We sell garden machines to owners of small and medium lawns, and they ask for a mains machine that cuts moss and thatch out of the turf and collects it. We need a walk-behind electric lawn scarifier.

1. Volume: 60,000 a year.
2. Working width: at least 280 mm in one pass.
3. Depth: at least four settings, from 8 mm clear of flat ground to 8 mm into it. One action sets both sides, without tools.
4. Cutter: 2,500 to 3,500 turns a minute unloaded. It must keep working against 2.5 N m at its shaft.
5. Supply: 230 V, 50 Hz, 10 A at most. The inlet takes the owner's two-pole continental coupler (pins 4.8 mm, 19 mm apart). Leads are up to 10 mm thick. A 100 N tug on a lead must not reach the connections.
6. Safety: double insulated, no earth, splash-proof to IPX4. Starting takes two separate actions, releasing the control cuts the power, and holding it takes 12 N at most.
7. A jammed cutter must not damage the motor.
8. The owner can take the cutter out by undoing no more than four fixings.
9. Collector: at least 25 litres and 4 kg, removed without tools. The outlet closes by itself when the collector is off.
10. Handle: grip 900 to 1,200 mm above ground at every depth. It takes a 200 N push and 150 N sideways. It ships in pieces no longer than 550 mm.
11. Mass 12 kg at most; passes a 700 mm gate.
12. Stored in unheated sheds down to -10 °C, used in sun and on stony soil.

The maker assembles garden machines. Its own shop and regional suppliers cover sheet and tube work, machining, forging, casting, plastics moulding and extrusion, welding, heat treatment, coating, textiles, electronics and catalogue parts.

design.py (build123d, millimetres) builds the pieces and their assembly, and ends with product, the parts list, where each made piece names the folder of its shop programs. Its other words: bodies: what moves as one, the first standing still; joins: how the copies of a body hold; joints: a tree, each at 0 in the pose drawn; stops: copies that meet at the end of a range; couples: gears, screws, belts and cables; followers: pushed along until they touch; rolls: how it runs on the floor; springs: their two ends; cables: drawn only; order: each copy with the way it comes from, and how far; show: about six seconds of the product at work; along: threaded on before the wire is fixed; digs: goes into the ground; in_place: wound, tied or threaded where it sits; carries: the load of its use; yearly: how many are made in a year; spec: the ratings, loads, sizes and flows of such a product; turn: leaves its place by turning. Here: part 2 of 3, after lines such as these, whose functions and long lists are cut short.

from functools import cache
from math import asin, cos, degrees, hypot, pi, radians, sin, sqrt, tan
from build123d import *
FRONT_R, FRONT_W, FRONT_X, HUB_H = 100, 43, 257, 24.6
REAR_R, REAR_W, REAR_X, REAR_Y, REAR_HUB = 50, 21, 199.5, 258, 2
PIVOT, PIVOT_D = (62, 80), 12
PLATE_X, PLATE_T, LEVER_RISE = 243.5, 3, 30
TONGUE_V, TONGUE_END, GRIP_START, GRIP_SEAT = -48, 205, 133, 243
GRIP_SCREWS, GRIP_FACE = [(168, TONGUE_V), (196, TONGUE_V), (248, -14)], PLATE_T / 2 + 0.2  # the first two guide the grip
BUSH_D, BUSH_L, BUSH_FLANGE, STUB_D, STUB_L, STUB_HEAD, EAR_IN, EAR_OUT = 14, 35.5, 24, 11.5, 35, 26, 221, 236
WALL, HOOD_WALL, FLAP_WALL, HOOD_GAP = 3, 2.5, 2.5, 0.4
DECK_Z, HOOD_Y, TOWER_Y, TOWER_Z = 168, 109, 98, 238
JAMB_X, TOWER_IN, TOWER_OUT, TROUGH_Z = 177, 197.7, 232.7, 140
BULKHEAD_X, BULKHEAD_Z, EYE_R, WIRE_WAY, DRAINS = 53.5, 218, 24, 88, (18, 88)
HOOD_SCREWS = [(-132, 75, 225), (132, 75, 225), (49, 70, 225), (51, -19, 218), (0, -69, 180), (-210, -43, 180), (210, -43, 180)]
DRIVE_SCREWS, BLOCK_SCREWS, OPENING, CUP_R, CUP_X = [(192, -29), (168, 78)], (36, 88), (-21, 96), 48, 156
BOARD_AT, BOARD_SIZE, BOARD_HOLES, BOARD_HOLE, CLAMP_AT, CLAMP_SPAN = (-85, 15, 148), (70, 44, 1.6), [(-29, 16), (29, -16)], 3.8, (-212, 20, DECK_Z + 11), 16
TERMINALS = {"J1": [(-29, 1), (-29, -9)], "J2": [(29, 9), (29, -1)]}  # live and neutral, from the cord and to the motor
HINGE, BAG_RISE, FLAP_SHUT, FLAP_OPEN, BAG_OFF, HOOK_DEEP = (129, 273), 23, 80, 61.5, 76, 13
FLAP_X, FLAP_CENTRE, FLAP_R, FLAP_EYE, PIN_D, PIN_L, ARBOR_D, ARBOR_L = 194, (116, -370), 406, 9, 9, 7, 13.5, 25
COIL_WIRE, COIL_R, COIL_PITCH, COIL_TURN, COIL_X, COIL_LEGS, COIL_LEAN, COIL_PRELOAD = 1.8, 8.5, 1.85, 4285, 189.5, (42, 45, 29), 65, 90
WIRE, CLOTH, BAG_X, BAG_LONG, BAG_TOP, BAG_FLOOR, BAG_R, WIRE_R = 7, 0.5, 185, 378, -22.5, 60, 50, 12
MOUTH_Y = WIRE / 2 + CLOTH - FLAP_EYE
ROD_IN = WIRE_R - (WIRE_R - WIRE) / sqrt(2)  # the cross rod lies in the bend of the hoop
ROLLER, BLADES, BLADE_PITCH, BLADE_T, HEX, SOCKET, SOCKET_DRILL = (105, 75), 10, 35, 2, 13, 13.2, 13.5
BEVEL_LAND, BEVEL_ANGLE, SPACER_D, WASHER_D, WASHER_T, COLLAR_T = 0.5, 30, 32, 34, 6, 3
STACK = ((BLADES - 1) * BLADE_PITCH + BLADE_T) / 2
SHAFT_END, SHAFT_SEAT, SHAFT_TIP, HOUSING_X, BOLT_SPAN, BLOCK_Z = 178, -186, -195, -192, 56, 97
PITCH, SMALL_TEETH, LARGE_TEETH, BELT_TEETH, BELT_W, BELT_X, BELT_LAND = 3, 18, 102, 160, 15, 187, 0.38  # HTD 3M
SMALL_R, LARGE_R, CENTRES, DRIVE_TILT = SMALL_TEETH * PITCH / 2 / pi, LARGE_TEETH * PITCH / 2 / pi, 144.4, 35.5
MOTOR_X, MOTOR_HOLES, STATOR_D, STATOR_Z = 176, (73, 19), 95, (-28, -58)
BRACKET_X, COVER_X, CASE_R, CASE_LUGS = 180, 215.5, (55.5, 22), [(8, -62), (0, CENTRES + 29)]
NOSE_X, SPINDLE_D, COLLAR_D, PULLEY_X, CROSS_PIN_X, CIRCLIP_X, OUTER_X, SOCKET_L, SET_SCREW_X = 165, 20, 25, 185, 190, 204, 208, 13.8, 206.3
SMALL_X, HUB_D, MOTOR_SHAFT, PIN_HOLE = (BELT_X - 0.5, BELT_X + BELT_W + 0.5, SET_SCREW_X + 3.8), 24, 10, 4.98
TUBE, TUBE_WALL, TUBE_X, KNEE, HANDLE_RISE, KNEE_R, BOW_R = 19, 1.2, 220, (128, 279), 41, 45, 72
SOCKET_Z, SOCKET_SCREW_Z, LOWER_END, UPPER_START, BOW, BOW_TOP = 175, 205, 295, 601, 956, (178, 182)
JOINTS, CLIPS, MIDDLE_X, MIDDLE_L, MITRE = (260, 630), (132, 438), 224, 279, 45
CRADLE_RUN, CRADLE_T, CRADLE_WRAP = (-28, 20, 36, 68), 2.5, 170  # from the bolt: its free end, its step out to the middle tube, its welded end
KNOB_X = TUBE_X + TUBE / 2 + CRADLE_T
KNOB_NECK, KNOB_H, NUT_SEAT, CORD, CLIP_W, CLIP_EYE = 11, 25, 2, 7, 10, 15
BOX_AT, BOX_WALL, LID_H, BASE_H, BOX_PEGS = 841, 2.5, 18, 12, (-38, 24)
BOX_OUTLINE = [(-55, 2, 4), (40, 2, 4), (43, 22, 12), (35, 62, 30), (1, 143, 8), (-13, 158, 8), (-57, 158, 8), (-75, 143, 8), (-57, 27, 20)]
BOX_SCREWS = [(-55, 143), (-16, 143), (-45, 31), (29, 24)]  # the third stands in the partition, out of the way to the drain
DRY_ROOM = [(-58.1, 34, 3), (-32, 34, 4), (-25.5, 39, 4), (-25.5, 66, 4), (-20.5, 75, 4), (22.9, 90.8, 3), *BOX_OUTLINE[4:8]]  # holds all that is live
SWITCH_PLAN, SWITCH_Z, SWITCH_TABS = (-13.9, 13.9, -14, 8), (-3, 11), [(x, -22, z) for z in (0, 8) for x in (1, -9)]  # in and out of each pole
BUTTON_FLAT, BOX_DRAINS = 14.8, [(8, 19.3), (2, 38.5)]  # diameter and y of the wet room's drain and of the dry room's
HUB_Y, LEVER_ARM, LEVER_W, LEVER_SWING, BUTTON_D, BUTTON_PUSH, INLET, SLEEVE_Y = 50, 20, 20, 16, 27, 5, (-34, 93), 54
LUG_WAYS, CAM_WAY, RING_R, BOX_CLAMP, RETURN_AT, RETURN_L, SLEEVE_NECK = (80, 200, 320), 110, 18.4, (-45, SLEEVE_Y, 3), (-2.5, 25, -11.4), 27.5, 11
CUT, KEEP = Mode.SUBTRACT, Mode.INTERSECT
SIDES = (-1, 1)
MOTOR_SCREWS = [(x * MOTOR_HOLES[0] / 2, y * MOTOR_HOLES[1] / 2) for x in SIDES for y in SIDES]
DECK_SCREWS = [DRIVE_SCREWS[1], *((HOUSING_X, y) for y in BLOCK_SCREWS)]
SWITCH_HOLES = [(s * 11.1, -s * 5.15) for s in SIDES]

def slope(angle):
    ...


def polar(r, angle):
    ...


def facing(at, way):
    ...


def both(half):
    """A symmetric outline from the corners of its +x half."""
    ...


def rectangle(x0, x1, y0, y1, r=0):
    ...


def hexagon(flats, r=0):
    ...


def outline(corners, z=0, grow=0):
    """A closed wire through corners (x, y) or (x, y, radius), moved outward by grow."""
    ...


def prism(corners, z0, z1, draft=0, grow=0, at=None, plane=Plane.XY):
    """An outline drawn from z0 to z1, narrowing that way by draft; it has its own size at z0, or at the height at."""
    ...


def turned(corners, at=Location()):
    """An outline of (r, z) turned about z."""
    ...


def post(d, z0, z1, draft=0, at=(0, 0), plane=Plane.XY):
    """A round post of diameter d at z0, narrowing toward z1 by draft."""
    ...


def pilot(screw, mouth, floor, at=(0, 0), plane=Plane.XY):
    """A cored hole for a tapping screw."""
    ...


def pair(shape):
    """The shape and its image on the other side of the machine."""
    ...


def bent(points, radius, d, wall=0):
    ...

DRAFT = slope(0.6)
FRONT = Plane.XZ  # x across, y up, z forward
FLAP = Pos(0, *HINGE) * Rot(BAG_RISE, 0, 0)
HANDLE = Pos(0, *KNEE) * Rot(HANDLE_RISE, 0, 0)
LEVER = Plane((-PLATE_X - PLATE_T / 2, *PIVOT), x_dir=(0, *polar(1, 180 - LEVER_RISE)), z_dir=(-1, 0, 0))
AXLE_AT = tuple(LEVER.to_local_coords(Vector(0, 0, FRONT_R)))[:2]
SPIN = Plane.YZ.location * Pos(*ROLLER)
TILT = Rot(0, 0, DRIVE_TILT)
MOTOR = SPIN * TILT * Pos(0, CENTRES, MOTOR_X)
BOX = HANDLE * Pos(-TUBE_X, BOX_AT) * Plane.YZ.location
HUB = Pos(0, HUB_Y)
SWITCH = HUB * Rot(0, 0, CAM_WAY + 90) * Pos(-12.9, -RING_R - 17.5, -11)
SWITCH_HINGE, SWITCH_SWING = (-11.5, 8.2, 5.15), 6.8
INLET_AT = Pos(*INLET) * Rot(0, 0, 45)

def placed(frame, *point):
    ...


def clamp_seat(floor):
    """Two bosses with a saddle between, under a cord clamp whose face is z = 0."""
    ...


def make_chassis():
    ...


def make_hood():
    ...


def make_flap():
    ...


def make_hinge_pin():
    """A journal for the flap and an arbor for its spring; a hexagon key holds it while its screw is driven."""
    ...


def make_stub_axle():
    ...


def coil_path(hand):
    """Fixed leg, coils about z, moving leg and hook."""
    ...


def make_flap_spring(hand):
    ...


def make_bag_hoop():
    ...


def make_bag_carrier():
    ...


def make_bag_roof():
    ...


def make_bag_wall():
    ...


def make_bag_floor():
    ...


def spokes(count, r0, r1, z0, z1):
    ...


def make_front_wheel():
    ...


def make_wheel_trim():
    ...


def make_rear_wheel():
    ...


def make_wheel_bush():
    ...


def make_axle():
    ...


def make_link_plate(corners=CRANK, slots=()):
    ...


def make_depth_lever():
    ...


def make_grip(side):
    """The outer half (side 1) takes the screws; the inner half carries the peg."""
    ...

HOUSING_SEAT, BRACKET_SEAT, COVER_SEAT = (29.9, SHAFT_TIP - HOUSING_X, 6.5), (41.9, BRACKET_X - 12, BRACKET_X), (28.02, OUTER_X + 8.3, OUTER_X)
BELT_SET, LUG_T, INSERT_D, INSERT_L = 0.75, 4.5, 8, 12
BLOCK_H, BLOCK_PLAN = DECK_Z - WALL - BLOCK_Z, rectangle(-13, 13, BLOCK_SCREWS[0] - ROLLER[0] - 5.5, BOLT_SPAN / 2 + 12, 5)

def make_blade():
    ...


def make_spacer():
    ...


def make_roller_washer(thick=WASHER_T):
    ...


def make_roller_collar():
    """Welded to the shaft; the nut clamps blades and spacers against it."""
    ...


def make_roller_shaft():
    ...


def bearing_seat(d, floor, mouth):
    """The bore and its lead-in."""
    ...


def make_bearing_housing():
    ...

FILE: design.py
def make_bearing_block():
    top, plan = BLOCK_H, BLOCK_PLAN
    with BuildPart() as block:
        add(prism(plan, 0, top, -0.7))
        add(prism(plan, 3.5, top, -0.7, -2.5), mode=CUT)
        add([post(9, top, 1, -0.5, (0, y - ROLLER[0])) for y in BLOCK_SCREWS])
        add([prism(rectangle(-11.5, 11.5, y - ROLLER[0] - 0.7, y - ROLLER[0] + 0.7), top - 3, 1, -0.5) for y in (60, BLOCK_SCREWS[1], 112)])
        add([Pos(0, s * BOLT_SPAN / 2) * boss for s in SIDES for boss in (post(2 * INSERT_D, 3, INSERT_L + 1, 1), prism(rectangle(-2, 2, -10.5, 10.5), 3, INSERT_L + 1, 1))])
        add([p for y in BLOCK_SCREWS for p in (pilot(4.8, top, top - 18, (0, y - ROLLER[0])), post(4.6, top - 20, 0, -0.5, (0, y - ROLLER[0])))], mode=CUT)
        add([post(INSERT_D, 0, INSERT_L + 1, at=(0, s * BOLT_SPAN / 2)) for s in SIDES], mode=CUT)
    return block.part


def toothed(teeth):
    """The outline of an HTD 3M pulley, with a groove on y."""
    r = teeth * PITCH / 2 / pi - BELT_LAND
    return [polar(r - deep, 90 + 360 * k / teeth + degrees(along / r)) for k in range(teeth) for along, deep in ((-1.1, 0), (-0.6, 1.25), (0.6, 1.25), (1.1, 0))]

def make_small_pulley():
    with BuildPart() as pulley:
        add(prism(toothed(SMALL_TEETH), *SMALL_X[:2]))
        add(post(HUB_D, *SMALL_X[1:]))
        add([post(MOTOR_SHAFT + 0.02, *SMALL_X[::2]), post(4, 0, 12, at=(0, SET_SCREW_X), plane=Plane.YZ)], mode=CUT)
    return pulley.part


def pin_slot():
    """The cross pin drives the large pulley in it."""
    return prism(rectangle(-15.2, 15.2, -2.53, 2.53), PULLEY_X, CROSS_PIN_X + 2.6, 0.6, at=CROSS_PIN_X)


def make_large_pulley():
    r, z0, z1 = LARGE_R, PULLEY_X, CIRCLIP_X - 0.2
    with BuildPart() as pulley:
        add(prism(toothed(LARGE_TEETH), z0 + 1.5, z1, 0.5))
        add(post(2 * r + 4, z0, z0 + 1.5))
        add([turned([(14, z0 - 1), (r - 4, z0 - 1), (r - 4.3, z0 + 8), (14.2, z0 + 8)]), turned([(13.6, z1 + 1), (r - 4.2, z1 + 1), (r - 4.5, z0 + 11), (13.8, z0 + 11)])], mode=CUT)
        add(spokes(6, 13, r - 3.5, z0 + 10, z1 - 1) + [prism(rectangle(-18, 18, -5.2, 5.2, 2), z0, z0 + 9, -1)])
        add([post(SPINDLE_D + 0.15, z0, z0 + 7.5), post(SPINDLE_D + 0.25, z0 + 7.5, z1, -1), pin_slot()], mode=CUT)
    return pulley.part


SPINDLE_NOSE = [(SPINDLE_D / 2 - 0.5, NOSE_X), (SPINDLE_D / 2 + 0.005, NOSE_X + 0.5), (SPINDLE_D / 2 + 0.005, BRACKET_X), (COLLAR_D / 2, BRACKET_X)]  # seat for bearing 6004
SPINDLE_TAIL = [(5.5, OUTER_X + 8), (6.005, OUTER_X + 7.5), (6.005, OUTER_X), (8, OUTER_X), (8, OUTER_X - 1), (SPINDLE_D / 2, OUTER_X - 1), (SPINDLE_D / 2, PULLEY_X)]  # seat for bearing 6001


def make_spindle():
    bottom = NOSE_X + SOCKET_L + 2.5
    with BuildPart() as spindle:
        add(turned([(SOCKET_DRILL / 2, NOSE_X), *SPINDLE_NOSE, (COLLAR_D / 2, PULLEY_X), *SPINDLE_TAIL[::-1], (0, OUTER_X + 8), (0, bottom + 2.45), (SOCKET_DRILL / 2, bottom)]))
        add(Pos(0, 0, CIRCLIP_X) * make_ring(SPINDLE_D - 1, COLLAR_D, 1.3), mode=CUT)  # groove to DIN 471
        add([prism(hexagon(SOCKET), NOSE_X, NOSE_X + SOCKET_L), post(PIN_HOLE, -15, 15, at=(0, CROSS_PIN_X), plane=Plane.YZ)], mode=CUT)
    return spindle.part


def wrap(r0, r1, z):
    """The outline round a circle on the roller's axis and one on the motor's."""
    a = degrees(asin((r0 - r1) / CENTRES))
    (x0, y0), (x1, y1) = polar(r0, a), polar(r1, a)
    p = [(x0, y0, z), (x1, CENTRES + y1, z), (0, CENTRES + r1, z), (-x1, CENTRES + y1, z), (-x0, y0, z), (0, -r0, z)]
    return Wire([Edge.make_line(*p[:2]), Edge.make_three_point_arc(*p[1:4]), Edge.make_line(*p[3:5]), Edge.make_three_point_arc(*p[4:], p[0])])


def case(grow, z0, z1, draft=0):
    return Solid.make_loft([wrap(*(r + grow - abs(z - z0) * slope(draft) for r in CASE_R), z) for z in (z0, z1)], ruled=True)


def lug(at, z0, z1):
    return Pos(*at) * Rot(0, 0, 7 if at[1] < 0 else 180) * prism(both([(6, -6, 5.5), (6, 9)]), z0, z1, 1)


def make_drive_bracket():
    deck = DECK_Z - ROLLER[1]
    front, rear, back = (y - ROLLER[0] for y in (DRIVE_SCREWS[0][1] - 5, DRIVE_SCREWS[1][1], OPENING[1] - 0.6))
    motor = TILT * Pos(0, CENTRES)
    with BuildPart() as bracket:
        add(TILT * case(0, BRACKET_X, MOTOR_X, 0.8))
        add(turned([(0, BRACKET_X), (CUP_R + 0.2, BRACKET_X), (CUP_R - 0.2, CUP_X), (CUP_R - 2.2, CUP_X), (CUP_R - 2.6, MOTOR_X), (0, MOTOR_X)], motor))  # cup that keeps fingers and soil from the motor
        add(motor * post(15, BRACKET_X, BRACKET_X + 16, 0.6, MOTOR_SCREWS[0]))  # shrouds the one motor screw below the deck
        add(prism(rectangle(front, back, deck, deck + 14), BRACKET_X, MOTOR_X, 1))
        add([TILT * lug(at, BRACKET_X, MOTOR_X) for at in CASE_LUGS] + [TILT * post(9.6, BRACKET_X, MOTOR_X - 8, 1, at) for at in CASE_LUGS])
        add(prism(rectangle(front, back, deck, deck + 3.6), BRACKET_X, 222.5, 0.6) - TILT * case(0.3, BRACKET_X, 230, -0.6))  # shuts the opening in the deck
        add(prism(rectangle(rear - 5, rear + 5, deck - 17, deck - WALL), MOTOR_X, DRIVE_SCREWS[1][0] - 4.8, 0.6))  # boss under the deck
        add(prism(rectangle(rear - 2.3, rear + 2.3, deck - 14.5, deck - 5.5), BRACKET_X, DRIVE_SCREWS[1][0] + 4.5, 1), mode=CUT)
        add([TILT * (case(-2.6, BRACKET_X, BRACKET_X + 3, 2) - case(-4.6, BRACKET_X, BRACKET_X + 3, -2)), post(48, MOTOR_X, NOSE_X + 0.5, 1)])
        add([*bearing_seat(*BRACKET_SEAT), post(34, NOSE_X, BRACKET_X), motor * post(14, MOTOR_X, BRACKET_X)], mode=CUT)  # seat for bearing 6004
        add([TILT * pilot(4.8, BRACKET_X, MOTOR_X - 8, at) for at in CASE_LUGS], mode=CUT)
        add([motor * Pos(*at) * prism(rectangle(-2.75, 2.75, -2.5 - BELT_SET, 2.5 + BELT_SET, 2.7), BRACKET_X, MOTOR_X, -1) for at in MOTOR_SCREWS], mode=CUT)  # slots set the belt's tension
        add([*bracket_holes(), motor * post(11, BRACKET_X, 230, -0.6, MOTOR_SCREWS[0])], mode=CUT)
    return bracket.part


def bracket_holes():
    """Both screws go in from above: the front one through the shelf, the rear one into the boss."""
    deck = ROLLER[1] - DECK_Z
    return [post(d, deck + deep, -200, at=(y - ROLLER[0], x), plane=FRONT) for (x, y), d, deep in zip(DRIVE_SCREWS, (5.2, 0.82 * 4.8), (1, 18))]


def make_fan_shroud():
    """In the motor's frame. It takes the air from the bulkhead's eye, and sends it over the brushes, through the stator and along its flats."""
    r, seat, eye = STATOR_D / 2 - 0.04, STATOR_Z[1], BULKHEAD_X + 1.6 - MOTOR_X
    with BuildPart() as shroud:
        add(turned([(EYE_R, eye), (35, eye), (r + 0.9, eye + 3, 4), (r + 2, seat + 6), (r, seat + 6), (r, seat), (r - 0.5, seat), (r - 1.1, eye + 4.6, 2), (35, eye + 1.8), (EYE_R, eye + 1.8)]))
    return shroud.part


def make_belt_cover():
    with BuildPart() as cover:
        shell = case(0, BRACKET_X, COVER_X, 1)
        add(shell.fillet(3, shell.edges().group_by(Axis.Z)[-1]))
        add([lug(at, BRACKET_X, BRACKET_X + LUG_T) for at in CASE_LUGS])
        add(case(-2.5, BRACKET_X, COVER_X - 2.5, 1), mode=CUT)
        add([post(33.5, COVER_X - 1, OUTER_X, 1), post(33.5, COVER_X - 1, OUTER_X + 11.5, 1)])
        add([*bearing_seat(*COVER_SEAT), post(21, OUTER_X, OUTER_X + 9.2)] + [post(5.2, BRACKET_X, BRACKET_X + LUG_T, 1, at) for at in CASE_LUGS], mode=CUT)  # seat for bearing 6001
    return cover.part


# Handle

KNEE_WAY = Vector(0, *polar(1, HANDLE_RISE))
LOWER = [(0, 0, SOCKET_Z - KNEE[1]), (0, 0, 0), tuple(KNEE_WAY * LOWER_END)]
UPPER = [(-TUBE_X, UPPER_START, 0), (-TUBE_X, BOW, 0), (-BOW_TOP[0], BOW, BOW_TOP[1])]
UPPER += [(-x, y, z) for x, y, z in UPPER[::-1]]
BOLT_HOLE, PEG_SIZE, SCREW_HOLE = 6.4, 6, 3.3


def make_lower_tube():
    with BuildPart() as tube:
        add(bent(LOWER, KNEE_R, TUBE, TUBE_WALL))
        add([post(BOLT_HOLE, -TUBE, TUBE, at=polar(JOINTS[0], HANDLE_RISE), plane=Plane.YZ), post(SCREW_HOLE, -TUBE, TUBE, at=(0, SOCKET_SCREW_Z - KNEE[1]), plane=Plane.YZ)], mode=CUT)
    return tube.part


def make_upper_handle():
    with BuildPart() as tube:
        add(bent(UPPER, BOW_R, TUBE, TUBE_WALL))
        add([post(BOLT_HOLE, -250, 250, at=(JOINTS[1], 0), plane=Plane.YZ), *(post(BOLT_HOLE, -250, -200, at=(BOX_AT + x, 0), plane=Plane.YZ) for x in BOX_PEGS)], mode=CUT)
    return tube.part


def make_middle_tube():
    """Along z, with its long side toward +x."""
    end = MIDDLE_L / 2
    with BuildPart() as tube:
        add(Pos(0, 0, -end - TUBE) * make_ring(TUBE - 2 * TUBE_WALL, TUBE, MIDDLE_L + 2 * TUBE))
        add(prism([(k * TUBE, s * (end + k * TUBE * slope(MITRE))) for k, s in ((1, -1), (1, 1), (-1, 1), (-1, -1))], -TUBE, TUBE, plane=FRONT), mode=KEEP)
    return tube.part


def stepped(section, run=CRADLE_RUN):
    """A section drawn along the cradle."""
    return Solid.make_loft([section.moved(Pos(x, 0, TUBE_X - axis)) for x, axis in zip(run, (TUBE_X, TUBE_X, MIDDLE_X, MIDDLE_X))], ruled=True)


def make_cradle():
    """A steel trough along x that wraps the next tube, so that one bolt makes a joint that can't pivot."""
    with BuildPart() as cradle:
        with BuildLine(Plane.YZ) as section:
            inner, outer = (CenterArc((0, 0), TUBE / 2 + t, 270 - CRADLE_WRAP / 2, CRADLE_WRAP) for t in (0, CRADLE_T))
            for end in (0, 1):
                Line(inner @ end, outer @ end)
        add(stepped(section.wire()))
        add(post(BOLT_HOLE, 0, -TUBE), mode=CUT)
    return cradle.part


def make_wing_knob():
    wings = both([(0, -8, 30), (26, -4.5, 2), (26, 4.5, 2), (0, 8, 30)])
    roof = prism(both([(30, 0), (30, KNOB_H - 6), (8, KNOB_H - 1)]), -10, 10, plane=FRONT)
    with BuildPart() as knob:
        add(prism(wings, KNOB_NECK, KNOB_H, 2) & roof)
        add(turned([(0, 0), (8.2, 0), (8.4, KNOB_NECK), (8, KNOB_H, 1), (0, KNOB_H)]))
        add(pair(prism([(8.3, -4.6, 1), (23.8, -2.6, 1), (23.8, 2.6, 1), (8.3, 4.6, 1)], KNOB_NECK, KNOB_H - 1, 2) & Pos(0, 0, -2.2) * roof), mode=CUT)
        add([post(BOLT_HOLE + 0.8, 0, KNOB_NECK, 1), post(10.5, KNOB_H, KNOB_NECK - 1.5, 1), Pos(0, 0, NUT_SEAT) * make_knob_nut()], mode=CUT)  # the nut lies low, so that little plastic is clamped
    return knob.part


def make_cord_clip():
    """Two open rings back to back: one snaps round the tube, the other round the cord."""
    with BuildPart() as clip:
        add([post(TUBE + 5.4, 0, CLIP_W, 1), post(CORD + 4.4, 0, CLIP_W, 1, (CLIP_EYE, 0))])
        add([post(TUBE - 0.1, 0, CLIP_W, -0.6), post(CORD + 0.1, 0, CLIP_W, -0.6, (CLIP_EYE, 0)), prism(rectangle(CLIP_EYE, CLIP_EYE + 9, -2.7, 2.7), 0, CLIP_W, -1)], mode=CUT)
        add(prism([(0, -7.9), (-6.5, -7.9), (-11, -10), (-15, -10), (-15, 10), (-11, 10), (-6.5, 7.9), (0, 7.9)], 0, CLIP_W, -1), mode=CUT)
    return clip.part


HANGER_SIDE = [(20, 0), (-34, 0, 60), (-66, 7, 80), (-120, 18)]


def hanger_below(lift=0):
    return prism([(60, lift), *((y, z + lift, *r) for y, z, *r in HANGER_SIDE[1:]), (-170, HANGER_SIDE[-1][1] + 8 + lift), (-170, -40), (60, -40)], -70, 70, plane=Plane.YZ)

def make_cord_hanger():
    plan = both([(17, 17, 16), (21.5, -22, 60), (21.5, -76, 7), (27, -85, 9), (27, -113, 12)])
    with BuildPart() as hanger:
        add(prism(plan, 0, 27, 2))
        add(hanger_below(6), mode=KEEP)
        add(prism(plan, 0, 27, -1, -2.2) - hanger_below(4), mode=CUT)  # leaves a raised rim
        add([hanger_below(), post(TUBE + 3, 0, 5, -2), prism(rectangle(-19.5, 19.5, -106, -91, 7), 0, 25, -2)], mode=CUT)
        add(prism(both([(16, -19, 8), (16, -72, 5), (4, -72, 5), (4, -41, 3.5)]), 0, 25, -2), mode=CUT)  # a loop of the lead, up to 11 thick, hangs on the tongue
    return hanger.part

# Switch box


def box_body(side, w):
    with BuildPart() as body:
        block = prism(BOX_OUTLINE, -side * w, side * ((BASE_H if side > 0 else LID_H) - w), 3, -w)
        add(block.fillet(3 - w, block.edges().group_by(Axis.Z)[-(side > 0)]))
        add(turned([(0, -59 + w), (15 - w, -58 + w, 3 - w), (15 - w, 44 - w, 3 - w), (0, 45 - w)], Plane.YZ.location))
        add(prism(rectangle(-100, 100, -30, 200), -side * w, side * 40), mode=KEEP)
    return body.part


def box_notches():
    """Where the tube and the cord's sleeve pass between the halves, and a drain at the lowest corner of each room."""
    drains = [post(d, -62, -52, at=(y, 0), plane=Plane.YZ) for d, y in BOX_DRAINS]
    return [*(post(TUBE + 0.15, *ends, plane=Plane.YZ) for ends in ((-70, -40), (20, 60))), Pos(0, SLEEVE_Y) * prism(hexagon(SLEEVE_NECK + 0.1), -70, -55, plane=Plane.YZ), *drains]


def rebate():
    return prism(DRY_ROOM, 0, -2.7, 1, -1.1)


def switch_window():
    """The switch fills it, with its roller on the wet side and its tabs on the dry."""
    return SWITCH * prism(rectangle(*SWITCH_PLAN), *SWITCH_Z, -0.6, 0.05)


def lever_slot():
    """Its two ends are the lever's stops."""
    ends = ((22, LEVER_ARM, 1), (55, LEVER_ARM, 1), (55, LEVER_ARM - LEVER_SWING, -1), (22, LEVER_ARM - LEVER_SWING, -1))
    return HUB * prism([tuple(Vector(*polar(r, way)) + Vector(*polar(LEVER_W / 2 + 0.05, way + 90 * s)))[:2] for r, way, s in ends], 1, BOX_WALL - LID_H, 2, at=-2)


def box_half(side):
    floor = side * ((BASE_H if side > 0 else LID_H) - 1)
    with BuildPart() as half:
        add(box_body(side, 0))
        add(box_body(side, BOX_WALL), mode=CUT)
        add(prism(rectangle(-55, 40, 13, 14.4), 0, floor, -0.5))  # keeps water from the tube
        add((prism(DRY_ROOM, 0, floor, -0.5) & box_body(side, 1)) - prism(DRY_ROOM, 0, floor, 0.6, 0.1 - BOX_WALL))  # parts the live room from the lever's, which is open to the rain
        add([post(d, side * 13.5, side * z, 0.6, (x, 0)) for x in BOX_PEGS for d, z in ((7.6, 9.8), (PEG_SIZE + 0.15, 7))])  # pegs in the tube
        add(box_notches() + [post(3.6, side * 7, side * 12.8, 1, (x, 0)) for x in BOX_PEGS], mode=CUT)
    return half.part


def make_box_lid():
    floor, (x, y, z) = BOX_WALL - LID_H, RETURN_AT
    marks = [[(-13, 70), (-33, 102), (-39, 136), (-59, 118), (-34, 101), (-14, 69)], [(17, 26), (1, 26), (11, 8)], [(-1, 8), (-10, 26), (-18, 8)], [(-23, 26), (-41, 26), (-31, 8)]]
    with BuildPart() as lid:
        add(box_half(-1))
        add([rebate(), switch_window()], mode=CUT)
        add([HUB * turned([(0, -LID_H - 2), (16.5, -LID_H - 2), (18, -LID_H), (15.75, floor), (15.6, -6), (0, -6)]), Pos(*BOX_CLAMP) * clamp_seat(floor - BOX_CLAMP[2] - 1)])
        add([post(7, 0, floor - 1, -0.5, at) for at in BOX_SCREWS])
        add([SWITCH * post(d, SWITCH_Z[0], z, draft, at) for at in SWITCH_HOLES for d, z, draft in ((6, -5.5, -1), (3, 7, 0.6))])  # pegs for the switch
        add(prism(rectangle(x - RETURN_L - 1.6, -14, y - 6, y + 6), -7, floor - 1, -0.5) - prism(rectangle(x - RETURN_L, 0, y - 4.4, y + 4.4), -7, floor, 0.6, at=floor))  # pocket of the return spring
        add([pilot(3.5, 0, floor, at) for at in BOX_SCREWS], mode=CUT)
        add([HUB * post(BUTTON_D + 0.5, -6, -22, 0.5), lever_slot()], mode=CUT)
        add([prism(m, -LID_H - 1, -LID_H + 0.4) for m in marks], mode=CUT)
    return lid.part


def lug_ways(z0, z1):
    """Slots for the button's three lugs."""
    return [Rot(0, 0, way) * prism(rectangle(14, 20, -2.15, 2.15), z0, z1, -0.6) for way in LUG_WAYS]


def make_box_base():
    floor, (x, y, z) = BASE_H - BOX_WALL, RETURN_AT
    with BuildPart() as base:
        add(box_half(1))
        add(prism(DRY_ROOM, 0, -2.5, 1, -1.2).cut(prism(DRY_ROOM, 0, -2.5, -1, 0.1 - BOX_WALL), switch_window(), prism(rectangle(-70, -50, 37, SLEEVE_Y + 7), 0, -3, -1)))  # tongue that laps the lid
        add(turned([(27.7, BASE_H - 1), (30.5, BASE_H - 1), (30, 54, 0.8), (28.2, 54, 0.8)], Pos(*INLET)))  # collar round the coupler
        add([post(10.5, 0, floor + 1, -1, at) for at in BOX_SCREWS] + [INLET_AT * post(6, 3, floor + 1, -1, (s * 23, 0)) for s in SIDES])
        add([HUB * turned([(16, -1.7), (18.6, -1.7), (18.75, floor + 1), (15.85, floor + 1)]), HUB * turned([(3, 4), (4.5, 4), (4.6, floor + 1), (2.9, floor + 1)])])  # guide of the button and seat of its spring
        add(prism(rectangle(x - RETURN_L, -14, y - 0.7, y + 0.7), z + 4.3, floor + 1, -0.5))  # keeps the return spring in
        add([*(HUB * way for way in lug_ways(floor, -2)), post(37.2, 0, 20, at=INLET)], mode=CUT)
        add([p for at in BOX_SCREWS for p in (post(3.8, 0, 3, at=at), post(7, 2.5, 20, -1, at))] + [INLET_AT * pilot(2.9, 3, floor + 1.3, (s * 23, 0)) for s in SIDES], mode=CUT)
    return base.part


def make_button():
    r, end = BUTTON_D / 2, BASE_H - BOX_WALL - BUTTON_PUSH
    with BuildPart() as button:
        add(turned([(0, -26), (r - 0.3, -26, 2), (r, -6), (15.5, -6), (15.35, end), (13.5, end), (13.3, -4), (r - 2, -4), (r - 2.3, -24), (4.6, -24), (4.5, -20), (3, -20), (2.9, -24), (0, -24)]))
        add([Rot(0, 0, way) * prism(rectangle(14.5, 18.7, -2, 2), -6, end, 0.6) for way in LUG_WAYS])  # lock the lever until the button is pressed
        add(prism(rectangle(-8, 8, -17, -BUTTON_FLAT), -6, end, -0.8), mode=CUT)  # a flat keeps the gate's vestige off the lever
    return button.part


def lever_path():
    with BuildLine() as path:
        FilletPolyline((*polar(16, LEVER_ARM), -2), (*polar(96, LEVER_ARM), -2), (70, 98, 46), (60, 109, 49.5), radius=[40, 20])
    return path.wire()


def lever_loft(section, past):
    path, wires = lever_path(), []
    for k in range(13):
        at, way = path @ (k / 12), path % (k / 12)
        plane = Plane(at + way * past * (k == 12), x_dir=(-way.Y, way.X, 0), z_dir=(way.X, way.Y, 0))
        wires.append(outline(section).moved(plane.location))
    return Solid.make_loft(wires)


def lever_arm(w):
    return lever_loft(both([(LEVER_W / 2 - w, w), (LEVER_W / 2 - 0.5 - w, w - 13, 5.5 - w)]), w)


def lock_notches():
    return lug_ways(-6.6, 0)


def make_switch_lever():
    cam = [polar(17, CAM_WAY), polar(RING_R - 0.1, CAM_WAY + 2.5), polar(RING_R + 3.2, CAM_WAY + 13), polar(RING_R + 3.2, CAM_WAY + 23), polar(17, CAM_WAY + 30)]
    with BuildPart() as lever:
        add([lever_arm(0), Rot(0, 0, LEVER_ARM) * prism(both([(LEVER_W / 2 + 1.2, -2), (LEVER_W / 2 + 0.8, -16.2, 6)]), 46, 56, plane=Plane.YZ)])
        add([post(2 * RING_R, -2, -15, 0.7), prism(cam, -2, -15, 0.7), prism(rectangle(RETURN_AT[0], 1.5, -31, -17), -2, -15, 0.7, at=RETURN_AT[2])])  # hub, cam and tail
        add([lever_arm(2.5) - post(2 * RING_R + 0.2, 0, -16, -0.6), post(31.6, -2, -16, -0.8), *lock_notches()], mode=CUT)
    return lever.part


def make_cord_sleeve():
    with BuildPart() as sleeve:
        add(turned([(CORD / 2 + 67 * DRAFT, 0), (7.5, 0.2), (7.5, 1.9), (5.3, 2), (5.3, 7.3), (8.5, 7.5), (8.5, 9.7), (6.5, 10), (5.3, 64), (6, 64.5), (6, 66.8), (5, 67), (CORD / 2, 67)]))
        add(Rot(0, 0, 30) * prism(hexagon(SLEEVE_NECK), 1.5, 8) - post(10, 1, 9))  # keyed between the halves of the box
    return sleeve.part


def make_cord_clamp():
    with BuildPart() as clamp:
        add([prism(rectangle(-4.5, 4.5, -12.5, 12.5, 4), 0, 3), prism(rectangle(-1, 1, -4, 4), 0, -0.8)])
        add([post(3.8, 0, 3, at=(0, s * CLAMP_SPAN / 2)) for s in SIDES], mode=CUT)
    return clamp.part


def make_board():
    with BuildPart() as board:
        Box(*BOARD_SIZE, align=(Align.CENTER, Align.CENTER, Align.MIN))
        add([post(BOARD_HOLE, 0, 2, at=at) for at in BOARD_HOLES], mode=CUT)
    return board.part


# Springs: wire, outside diameter, active coils, free length, fitted length
SPRINGS = {"grip": (1, 10, 12, 48, GRIP_SEAT - TONGUE_END), "button": (0.9, 11.5, 8, 42, BASE_H - BOX_WALL + 24), "return": (1, 8, 12, 36, RETURN_L)}


def make_ring(bore, outside, high):
    with BuildPart() as ring:
        add(turned(rectangle(bore / 2, outside / 2, 0, high)))
    return ring.part


def make_spring(name):
    wire, outside, _, _, fitted = SPRINGS[name]
    return make_ring(outside - 2 * wire, outside, fitted)


# Bought parts


def make_screw(d, length, head, high, point=0.6):
    with BuildPart() as screw:
        add(turned([(0, high), (head * 0.32, high), (head / 2, high * 0.5), (head / 2, 0), (d / 2, 0), (d / 2, point - length), (d / 2 - point / 2, -length), (0, -length)]))
        add([Rot(0, 0, a) * prism(rectangle(-d / 2, d / 2, -d / 9, d / 9), high / 2, high) for a in (0, 90)], mode=CUT)
    return screw.part


def make_tapping(d, length):
    return make_screw(d, length, 1.9 * d, 0.83 * d, 0.8 * d)


def make_nut(d, flats, high, collar=0):
    with BuildPart() as nut:
        add([prism(hexagon(flats), 0, high), post(0.9 * flats, 0, high + collar)])
        add(post(d, 0, high + collar), mode=CUT)
    return nut.part


def make_knob_nut():
    return make_nut(6, 10, 5.2)


def make_insert():
    return make_ring(6, INSERT_D + 0.08, -INSERT_L)


def make_bolt():
    with BuildPart() as bolt:
        add([prism(hexagon(10), 0, 4), post(6, 0, -45)])
    return bolt.part


def make_handle_bolt():
    """The underside of its head is hollowed to the tube, which keeps it from turning."""
    with BuildPart() as bolt:
        add(turned([(0, 2.4), (3.5, 2.4, 5), (6, 0.3), (6, -2.5), (0, -2.5)]))
        add(post(TUBE, -10, 10, at=(0, -TUBE / 2), plane=Plane.YZ), mode=CUT)
        add(post(6, 1, -45))
    return bolt.part


def make_circlip(groove, outside, gap):
    with BuildPart() as clip:
        add(make_ring(groove, outside, 1.2))
        add(prism(rectangle(0, outside, -gap / 2, gap / 2), 0, 1.2), mode=CUT)
    return clip.part


def bearing_rings(bore, outside, wide):
    race = bore + 0.32 * (outside - bore)
    return make_ring(bore, race, wide), make_ring(race + 0.6, outside, wide)


def make_belt():
    """Teeth lie on the pitch line, from the top of the small pulley round to the bottom of the large one."""
    a = asin((LARGE_R - SMALL_R) / CENTRES)
    top, run = SMALL_R * (pi / 2 - a), CENTRES * cos(a)

    def point(s, h):
        t = min(s, top) / SMALL_R + max(s - top - run, 0) / LARGE_R
        if s > top + run:
            return (LARGE_R + h) * sin(t), (LARGE_R + h) * cos(t)
        return (SMALL_R + h) * sin(t) + max(s - top, 0) * sin(a), CENTRES + (SMALL_R + h) * cos(t) - max(s - top, 0) * cos(a)

    tooth = ((0.45, 1.15), (1, 0), (PITCH - 1, 0), (PITCH - 0.45, 1.15))
    with BuildPart() as belt:
        add(Solid.extrude(Face(wrap(LARGE_R + 0.8, SMALL_R + 0.8, 0)), (0, 0, BELT_W)))
        add(prism(both([point(k * PITCH + s, -BELT_LAND - deep) for k in range(BELT_TEETH // 2) for s, deep in tooth]), 0, BELT_W), mode=CUT)
    return belt.part


def make_motor_frame():
    """Bridges, stator, field coils and brush holders; the mounting face is z = 0."""
    with BuildPart() as frame:
        add([prism(rectangle(-41, 41, -14, 14), 0, -101) - prism(rectangle(-32, 32, -15, 15), -5, -96), post(STATOR_D, *STATOR_Z) & prism(rectangle(-41, 41, -50, 50), 0, -60)])
        add([post(80, -9, -77) - prism(rectangle(-50, 50, -15, 15), 0, -80), prism(rectangle(-5.5, 5.5, -45, 45), -82, -101), post(28.5, -98, -107)])
        add([post(52, -5, -80), prism(rectangle(-32, 32, -15, 15), *STATOR_Z), post(35, -79, -96), post(10.2, 1, -110)] + [post(5, 0, -10, at=at) for at in MOTOR_SCREWS], mode=CUT)
    return frame.part


def make_motor_rotor():
    with BuildPart() as rotor:
        add([post(MOTOR_SHAFT, 35, -121), post(51, *STATOR_Z), post(44, -16, -70), post(32, -79, -95), post(80, -108.5, -110), post(20, -109, -119)])
        add([Rot(0, 0, 40 * k) * prism(rectangle(6, 39.5, -0.75, 0.75), -109, -116.5) for k in range(9)])  # fan
        add(prism(rectangle(4, 6, -5, 5), 21, 35), mode=CUT)
    return rotor.part


def make_switch_body():
    with BuildPart() as body:
        add(prism(rectangle(*SWITCH_PLAN, 1), *SWITCH_Z))
        add([prism(rectangle(-13, -10, 7, 9.15), z, z + 2.4) for z in (0, 7.9)])
        add([prism(rectangle(x - 2.4, x + 2.4, y, -13), z - 0.4, z + 0.4) for x, y, z in SWITCH_TABS])
        add([post(3.1, *SWITCH_Z, at=at) for at in SWITCH_HOLES] + [post(4, -2, -9, at=(6.3, 5.15), plane=FRONT), post(1.6, 1, 9.3, at=SWITCH_HINGE[:2])], mode=CUT)
    return body.part


def make_switch_arm():
    with BuildPart() as arm:
        with Locations(Pos(*SWITCH_HINGE) * Rot(0, 0, 6.9)):
            add([post(1.4, -4, 4), prism(rectangle(0, 25, 0.4, 0.9), -2.2, 2.2), prism(rectangle(23.5, 26.5, 0.4, 3.6), -2.2, 2.2), post(4.8, -1.6, 1.6, at=(25, 3.6))])
        add(post(3, -6.85, -10.85, at=(6.3, 5.15), plane=FRONT))
    return arm.part


def make_inlet_pins():
    return Compound([post(4.8, -6, 49, at=(0, s * 9.5)) for s in SIDES])  # CEE 7/17: 4.8 mm pins at 19 mm


def make_inlet_body():
    with BuildPart() as body:
        add([post(36.8, 0.5, 30), prism(rectangle(-27, 27, -5, 5, 4), 0.5, 3)])
        add([Rot(0, 0, turn) * prism(way, 12.5, 30) for turn in (0, 180) for way in (rectangle(7, 20, -3.75, 3.75), rectangle(-2.7, 2.7, 15.9, 20))], mode=CUT)  # CEE 7/17: ways for earth clips and guide ribs
        add([make_inlet_pins(), *(post(3.2, 0, 3, at=(s * 23, 0)) for s in SIDES)], mode=CUT)
    return body.part


def outward(s, x, y, z):
    """A place on side s whose z points away from the machine."""
    return Plane((s * x, y, z), x_dir=(0, 1, 0), z_dir=(s, 0, 0)).location


JOINT_AT = [HANDLE * outward(s, 0, y, 0) for s in SIDES for y in JOINTS]
KNOB_TURNS = (30, 125, 130, 130)
FLIP = Rot(180, 0, 0)

if __name__ == "__main__":
    wheel, trim, small_wheel, bush, stub, hinge_pin = make_front_wheel(), make_wheel_trim(), make_rear_wheel(), make_wheel_bush(), make_stub_axle(), make_hinge_pin()
    blade, spacer, lower, middle, cradle = make_blade(), make_spacer(), make_lower_tube(), make_middle_tube(), make_cradle()
    handle_bolt, knob, clip, clamp = make_handle_bolt(), make_wing_knob(), make_cord_clip(), make_cord_clamp()
    large_screw, body_screw, small_screw, box_screw, grip_screw = (make_tapping(*size) for size in ((4.8, 16), (4.2, 13), (3.5, 13), (3.5, 16), (3.5, 9.5)))
    large_washer, nut = make_ring(5.3, 15, 1), make_knob_nut()
    bearings = [(SPIN * Pos(0, 0, x), bearing_rings(*size)) for x, size in ((BRACKET_X - 12, (20, 42, 12)), (OUTER_X, (12, 28, 8)), (SHAFT_TIP, (10, 30, 9)))]
    clamps = [Pos(*CLAMP_AT) * Rot(0, 0, 90), BOX * Pos(*BOX_CLAMP)]
    hubs = [outward(s, PLATE_X + PLATE_T, 0, FRONT_R) for s in SIDES]
    washers = [outward(s, PLATE_X + PLATE_T + 0.3, *PIVOT) for s in SIDES] + [outward(s, EAR_OUT - STUB_L, REAR_Y, REAR_R) * FLIP for s in SIDES]
    bolts = [Pos(HOUSING_X, ROLLER[0] + s * BOLT_SPAN / 2) for s in SIDES]
    DRIVE, LEVER_AT = SPIN * TILT, LEVER.location
    assembly = Compound(children=[
        make_chassis(),  # Chassis-1
        make_hood(),  # Hood-1
        *[Pos(x, y, z + HOOD_WALL) * body_screw for x, y, z in HOOD_SCREWS],  # Hood screw
        FLAP * make_flap(),  # Flap-1
        *[outward(s, TOWER_IN + 0.25 - PIN_L, *HINGE) * FLIP * hinge_pin for s in SIDES],  # Hinge pin
        *[outward(s, TOWER_IN + 3.48, *HINGE) * small_screw for s in SIDES],  # Hinge screw
        Plane.YZ.location * Pos(*HINGE, -COIL_X) * make_flap_spring(1),  # Right flap spring-1
        Plane.YZ.location * Pos(*HINGE, COIL_X) * make_flap_spring(-1),  # Left flap spring-1
        FLAP * make_bag_hoop(),  # Bag hoop-1
        FLAP * Pos(0, MOUTH_Y + ROD_IN, BAG_TOP - ROD_IN) * make_bag_carrier(),  # Bag carrier-1
        FLAP * make_bag_roof(),  # Bag roof-1
        make_bag_wall(),  # Bag wall-1
        make_bag_floor(),  # Bag floor-1
        LEVER_AT * Pos(*AXLE_AT, -PLATE_X - PLATE_T / 2) * make_axle(),  # Axle-1
        LEVER_AT * Pos(0, 0, -PLATE_T / 2) * make_depth_lever(),  # Depth lever-1
        LEVER_AT * Pos(0, 0, -2 * PLATE_X - 1.5 * PLATE_T) * make_link_plate(),  # Link plate-1

        LEVER_AT * make_grip(1),  # Outer grip-1
        LEVER_AT * make_grip(-1),  # Inner grip-1
        LEVER_AT * facing((TONGUE_END, TONGUE_V, 0), (1, 0, 0)) * make_spring("grip"),  # Grip spring-1
        *[LEVER_AT * Pos(*at, -PLATE_T / 2 - 2.7) * FLIP * grip_screw for at in GRIP_SCREWS],  # Grip screw
        *[at * large_washer for at in washers],  # Large washer

        *[at * Pos(0, 0, 1) * large_screw for at in washers],  # Pivot screw
        *[at * bush for at in hubs],  # Wheel bush
        *[at * Pos(0, 0, BUSH_L) * make_ring(8.4, 16, 1.6) for at in hubs],  # Wheel washer
        *[at * Pos(0, 0, BUSH_L + 1.6) * make_nut(8, 13, 6.8, 2.4) for at in hubs],  # Wheel nut
        *[outward(s, FRONT_X, 0, FRONT_R) * wheel for s in SIDES],  # Front wheel
        *[outward(s, FRONT_X, 0, FRONT_R) * Rot(0, 0, 90) * trim for s in SIDES],  # Wheel trim
        *[outward(s, REAR_X, REAR_Y, REAR_R) * Rot(0, 0, 15) * small_wheel for s in SIDES],  # Rear wheel
        *[outward(s, EAR_OUT, REAR_Y, REAR_R) * stub for s in SIDES],  # Stub axle
        SPIN * make_drive_bracket(),  # Drive bracket-1
        Pos(*DRIVE_SCREWS[0], DECK_Z + 3.52) * large_screw,  # Drive screw-1
        *[Pos(*at, DECK_Z) * large_washer for at in DECK_SCREWS],  # Deck washer
        *[Pos(*at, DECK_Z + 1) * large_screw for at in DECK_SCREWS],  # Deck screw
        MOTOR * make_motor_frame(),  # Motor frame-1
        MOTOR * make_motor_rotor(),  # Motor rotor-1
        MOTOR * make_fan_shroud(),  # Fan shroud-1
        *[MOTOR * Pos(*at, BRACKET_X - MOTOR_X) * make_screw(5, 12, 9.5, 3.7) for at in MOTOR_SCREWS],  # Motor screw
        DRIVE * Pos(0, CENTRES) * make_small_pulley(),  # Small pulley-1
        DRIVE * facing((10, CENTRES, SET_SCREW_X), (1, 0, 0)) * post(4, 0, -6),  # Set screw-1
        DRIVE * make_large_pulley(),  # Large pulley-1
        DRIVE * Pos(0, 0, BELT_X) * make_belt(),  # Belt-1
        DRIVE * make_spindle(),  # Spindle-1
        DRIVE * facing((-15, 0, CROSS_PIN_X), (1, 0, 0)) * post(5, 0, 30),  # Cross pin-1
        DRIVE * Pos(0, 0, CIRCLIP_X) * make_circlip(19, 24.2, 3.6),  # Circlip-1
        DRIVE * make_belt_cover(),  # Belt cover-1
        *[DRIVE * Pos(*at, BRACKET_X + LUG_T) * large_screw for at in CASE_LUGS],  # Cover screw
        bearings[0][0] * bearings[0][1][0],  # Spindle bearing inner-1
        bearings[0][0] * bearings[0][1][1],  # Spindle bearing outer-1
        bearings[1][0] * bearings[1][1][0],  # Cover bearing inner-1
        bearings[1][0] * bearings[1][1][1],  # Cover bearing outer-1
        bearings[2][0] * bearings[2][1][0],  # Roller bearing inner-1
        bearings[2][0] * bearings[2][1][1],  # Roller bearing outer-1
        DRIVE * make_roller_shaft(),  # Roller shaft-1
        DRIVE * Pos(0, 0, STACK) * make_roller_collar(),  # Roller collar-1
        DRIVE * Pos(0, 0, -STACK - WASHER_T) * make_roller_washer(),  # Roller washer-1
        *[DRIVE * Pos(0, 0, STACK - BLADE_T - k * BLADE_PITCH) * Rot(0, 0, 60 * k) * blade for k in range(BLADES)],  # Blade
        *[DRIVE * Pos(0, 0, (BLADES / 2 - 1 - k) * BLADE_PITCH) * spacer for k in range(BLADES - 1)],  # Spacer
        DRIVE * Pos(0, 0, -STACK - WASHER_T) * FLIP * make_nut(12, 18, 10.8, 3.6),  # Roller nut-1
        SPIN * Pos(0, 0, HOUSING_X) * make_bearing_housing(),  # Bearing housing-1
        Pos(HOUSING_X, ROLLER[0], BLOCK_Z) * make_bearing_block(),  # Bearing block-1
        *[at * Pos(0, 0, BLOCK_Z) * FLIP * make_insert() for at in bolts],  # Block insert
        *[at * Pos(0, 0, ROLLER[1] - 11.6) * make_ring(6.4, 12, 1.6) for at in bolts],  # Housing washer
        *[at * Pos(0, 0, ROLLER[1] - 11.6) * FLIP * make_bolt() for at in bolts],  # Housing bolt
        Pos(*BOARD_AT) * make_board(),  # Filter board-1
        *[Pos(*BOARD_AT) * Pos(*at, BOARD_SIZE[2]) * grip_screw for at in BOARD_HOLES],  # Board screw
        *[at * clamp for at in clamps],  # Cord clamp
        *[at * Pos(0, s * CLAMP_SPAN / 2, 3) * small_screw for at in clamps for s in SIDES],  # Clamp screw
        *[Pos(s * TUBE_X, *KNEE) * lower for s in SIDES],  # Lower tube
        *[outward(s, TOWER_OUT + 0.33, KNEE[0], SOCKET_SCREW_Z) * body_screw for s in SIDES],  # Socket screw
        *[HANDLE * Plane((s * MIDDLE_X, sum(JOINTS) / 2, 0), x_dir=(s, 0, 0), z_dir=(0, 1, 0)).location * middle for s in SIDES],  # Middle tube
        *[at * Pos(0, 0, TUBE_X) * Rot(180, 0, 180 * k) * cradle for k, at in enumerate(JOINT_AT)],  # Cradle
        HANDLE * make_upper_handle(),  # Upper handle-1
        *[at * Pos(0, 0, TUBE_X - TUBE / 2) * FLIP * handle_bolt for at in JOINT_AT],  # Handle bolt
        *[at * Pos(0, 0, KNOB_X) * Rot(0, 0, turn) * knob for at, turn in zip(JOINT_AT, KNOB_TURNS)],  # Wing knob
        *[at * Pos(0, 0, KNOB_X + NUT_SEAT) * Rot(0, 0, turn) * nut for at, turn in zip(JOINT_AT, KNOB_TURNS)],  # Knob nut
        *[HANDLE * Plane((-x, y - CLIP_W / 2, 0), x_dir=(-1, 0, 0), z_dir=(0, 1, 0)).location * clip for x, y in zip((TUBE_X, MIDDLE_X), CLIPS)],  # Cord clip
        HANDLE * Plane((-TUBE_X, BOX_AT + 45, 0), x_dir=(-1, 0, 0), z_dir=(0, 1, 0)).location * Rot(0, 0, -5) * make_cord_hanger(),  # Cord hanger-1
        BOX * make_box_lid(),  # Box lid-1
        BOX * make_box_base(),  # Box base-1
        *[BOX * Pos(*at, 2.5) * box_screw for at in BOX_SCREWS],  # Box screw
        BOX * HUB * make_button(),  # Button-1
        BOX * HUB * Pos(0, 0, -24) * make_spring("button"),  # Button spring-1
        BOX * HUB * make_switch_lever(),  # Switch lever-1
        BOX * facing(RETURN_AT, (-1, 0, 0)) * make_spring("return"),  # Return spring-1
        BOX * SWITCH * make_switch_body(),  # Switch body-1
        BOX * SWITCH * make_switch_arm(),  # Switch arm-1
        BOX * INLET_AT * make_inlet_body(),  # Inlet body-1
        BOX * INLET_AT * make_inlet_pins(),  # Inlet pins-1
        *[BOX * INLET_AT * Pos(s * 23, 0, 0.5) * FLIP * make_tapping(2.9, 9.5) for s in SIDES],  # Inlet screw
        BOX * Plane((-55.3, SLEEVE_Y, 0), x_dir=(0, 0, 1), z_dir=(-1, 0, 0)).location * make_cord_sleeve(),  # Cord sleeve-1
    ])


def one(*names):
    return [f"{name}-1" for name in names]


def each(name, count):
    return [f"{name}-{k + 1}" for k in range(count)]


def made(material, finish, *names):
    return {name: {"folder": name.lower().replace(" ", "_"), "material": material, "finish": finish} for name in names}


def bought(size, *names, **more):
    return {name: {"bought": size, **more} for name in names}


def along(frame, *way):
    return tuple(Vector(placed(frame, *way)) - Vector(placed(frame)))


def put(names, way=(0, 0, 1), travel=60):
    return {"put": [names] if isinstance(names, str) else names, "from": way, "travel": travel}


def sided(name, travel=60, inward=1, first=1):
    """One step for the copy on each side of the machine."""
    return [put(f"{name}-{first + k}", (s * inward, 0, 0), travel) for k, s in enumerate(SIDES)]


def group(name, first, *steps):
    return {"group": name, "steps": [{"put": first}, *steps]}


def rings(bearing):
    return one(f"{bearing} bearing inner", f"{bearing} bearing outer")


def hinge(name, at, on="frame", axis=(1, 0, 0), **more):
    return {"name": name, "type": "hinge", "on": on, "moves": name, "at": at, "axis": axis, **more}


def slide(name, at, axis, travel, on="frame", **more):
    return {"name": name, "type": "slide", "on": on, "moves": name, "at": at, "axis": axis, "range": [0, travel], **more}


def cable(d, finish, *points):
    return {"d": d, "finish": finish, "through": [["frame", point] for point in points]}


def cord_path(steps=200):
    """From the switch box down the handle, then in arcs of CORD_BEND through the cowl and the clamp."""
    with BuildLine() as path:
        laid = FilletPolyline(*CORD_IN, radius=CORD_BEND)
        Spline(placed(BOX, -38, SLEEVE_Y), placed(BOX, -80, SLEEVE_Y), *(placed(HANDLE, *p) for p in CORD_RUN), laid @ 0, tangents=[along(BOX, *IN), laid % 0])
    return [tuple(path.wire() @ (k / steps)) for k in range(steps + 1)]


GREEN, DARK, BLACK, STEEL = "#2f8f3a plastic", "#45484c plastic", "#1f2022 plastic", "zinc steel"
IN, OUT, DOWN, LEVER_WAY = (-1, 0, 0), (1, 0, 0), (0, 0, -1), along(LEVER.location, 1, 0, 0)
MOTOR_NAME = "series motor with fan and thermal cut-out, 230 V 1500 W, 17000 rpm, shaft 10"
SWITCH_NAME = "two-pole snap switch for garden tools, roller lever 25 mm, 16(12) A 250 V, IP54 at the lever"
WHEELS = {f"{side} {end} wheel": f"{end.title()} wheel-{k + 1}" for end in ("front", "rear") for k, side in enumerate(("right", "left"))}
COILS = [(name, Plane.YZ.location * Pos(*HINGE, s * COIL_X), coil_path(-s)) for name, s in zip(one("Right flap spring", "Left flap spring"), SIDES)]
CORD_RUN = [(-220, 719, 54), (-222, 668, 48), (-222, 595, 26), (-232, 527, 10), (-MIDDLE_X - CLIP_EYE, CLIPS[1], 0), (-238, 347, -20), (-238, 235, -22), (-TUBE_X - CLIP_EYE, CLIPS[0], 0), (-242, 40, -15)]
CORD_BEND, ENTRY_Z, SADDLE_Z = 25, TOWER_Z + 4.2, CLAMP_AT[2] - 3.4
CORD_IN = [(-252, 130, 264), (-261, 102.5, ENTRY_Z), (-210, 101.5, ENTRY_Z), (-198, 55, 238), (CLAMP_AT[0], 51, SADDLE_Z), (CLAMP_AT[0], -22, SADDLE_Z), (-168, -9, 191), (-150, 2, 176)]  # it rises after the clamp, so that water drips off
BROWN, BLUE = "brown plastic", "blue plastic"
PINS, TABS = [placed(BOX * INLET_AT, 0, s * 9.5, -6) for s in SIDES], [placed(BOX * SWITCH, *at) for at in SWITCH_TABS]
MOTOR_LEADS = [[placed(MOTOR, x, s * y, z) for x, y, z in ((58, 3, -85), (54, 6, -52), (47, 9, -44), (43.5, 10, -51), (43.3, 12, -60), (41, 18, -66), (36, 17.5, -70))] for s in SIDES]
MAINS, LOAD = ([placed(Pos(*BOARD_AT), *at, 5.5) for at in pads] for pads in TERMINALS.values())

product = {
    "name": "Electric lawn scarifier",
    "yearly": 60000,
    "pieces": {
        **made("PP V0", DARK, "Chassis"),  # every PP is an impact copolymer, tough to -20 C and stabilised against sunlight
        **made("PP V0", GREEN, "Hood"),
        **made("PP", GREEN, "Flap", "Wheel trim"),
        **made("PP", BLACK, "Front wheel", "Rear wheel", "Cord clip", "Cord hanger"),
        **made("PA6", GREEN, "Wing knob", "Outer grip", "Inner grip"),
        **made("PA6-GF30 V0", DARK, "Box lid", "Box base"),
        **made("PA6-GF30 V0", GREEN, "Button", "Switch lever"),
        **made("PA6", BLACK, "Hinge pin", "Stub axle", "Wheel bush", "Cord clamp"),
        **made("PA6-GF30", BLACK, "Drive bracket", "Belt cover", "Large pulley", "Spacer", "Bearing housing", "Bearing block", "Fan shroud"),
        **made("PVC", BLACK, "Cord sleeve"),
        **made("mild steel S235", "black paint", "Lower tube", "Middle tube", "Cradle", "Upper handle"),
        **made("mild steel S235", STEEL, "Roller collar", "Roller washer"),
        **made("structural steel S355", STEEL, "Bag hoop", "Bag carrier", "Depth lever", "Link plate", "Roller shaft"),
        **made("free-cutting steel 11SMnPb30", STEEL, "Axle"),
        **made("steel C45", "blackened steel", "Spindle"),
        **made("steel C45", "black paint", "Blade"),
        **made("sintered steel", "steel", "Small pulley"),
        **made("spring steel", STEEL, "Right flap spring", "Left flap spring", "Grip spring", "Button spring", "Return spring"),
        **made("fabric", "#2a2b2d fabric", "Bag roof", "Bag wall", "Bag floor"),  # polyester mesh, which lets the air out
        **made("FR4", "green", "Filter board"),
        **bought("TAPPING 4.8x16", "Pivot screw", "Drive screw", "Cover screw", "Deck screw"),
        **bought("TAPPING 4.2x13", "Hood screw", "Socket screw"),
        **bought("TAPPING 3.5x16", "Box screw"),
        **bought("TAPPING 3.5x13", "Hinge screw", "Clamp screw"),
        **bought("TAPPING 3.5x9.5", "Grip screw", "Board screw"),
        **bought("TAPPING 2.9x9.5", "Inlet screw"),
        **bought("ISO7045 M5x12", "Motor screw"),  # with a nylon locking patch, as have the set screw and the housing bolts
        **bought("ISO4026 M4x6", "Set screw"),
        **bought("ISO4017 M6x45", "Housing bolt"),
        **bought("saddle-head tube bolt M6 x 45, for 19 mm tube, zinc plated", "Handle bolt", material="steel", finish=STEEL, grams=11,
                 threads=[{"male": True, "d": 6, "pitch": 1, "from": [0, 0, -45], "to": [0, 0, -20]}]),
        **bought("ISO4032 M6", "Knob nut"),
        **bought(f"knurled heat-set insert M6 x {INSERT_L}, 8.7 over the knurl, for a hole of {INSERT_D}", "Block insert", material="brass", finish="brass", grams=2.6,
                 threads=[{"male": False, "d": 6, "pitch": 1, "from": [0, 0, 0], "to": [0, 0, -INSERT_L]}]),
        **bought("ISO7040 M8", "Wheel nut"),
        **bought("ISO7040 M12", "Roller nut"),
        **bought("ISO7089 M6", "Housing washer"),
        **bought("ISO7089 M8", "Wheel washer"),
        **bought("ISO2338 5x30", "Cross pin"),
        **bought("sealed ball bearing 6004-2RS, 20 x 42 x 12", "Spindle bearing inner", "Spindle bearing outer", material="steel", finish="steel"),
        **bought("sealed ball bearing 6001-2RS, 12 x 28 x 8", "Cover bearing inner", "Cover bearing outer", material="steel", finish="steel"),
        **bought("sealed ball bearing 6200-2RS, 10 x 30 x 9", "Roller bearing inner", "Roller bearing outer", material="steel", finish="steel"),
        **bought("large or penny washer ISO7093 M5, 15 x 1, zinc steel", "Large washer", "Deck washer", material="steel", finish=STEEL, grams=1.2),
        **bought("retaining ring for a 20 mm shaft, 1.2 thick", "Circlip", material="spring steel", finish="blackened steel", grams=1.5),
        **bought("timing belt round-tooth 3 mm, 15 wide, endless, 480 long, 160 teeth", "Belt", material="rubber", finish="black rubber", grams=16),
        **bought(MOTOR_NAME, "Motor frame", material="steel", finish="grey steel", grams=1212,
                 threads=[{"male": False, "d": 5, "pitch": 0.8, "from": [*at, 0], "to": [*at, -10]} for at in MOTOR_SCREWS]),
        **bought(MOTOR_NAME, "Motor rotor", material="steel", finish="steel", grams=838),
        **bought(SWITCH_NAME, "Switch body", material="pbt", finish=BLACK, grams=12),
        **bought(SWITCH_NAME, "Switch arm", material="stainless steel 304", finish="stainless steel", grams=0.8),
        **bought("mains inlet insert CEE 7/17, 16 A 250 V", "Inlet body", material="pbt", finish=BLACK, grams=18),
        **bought("mains inlet insert CEE 7/17, 16 A 250 V", "Inlet pins", material="brass", finish="nickel", grams=16),
    },
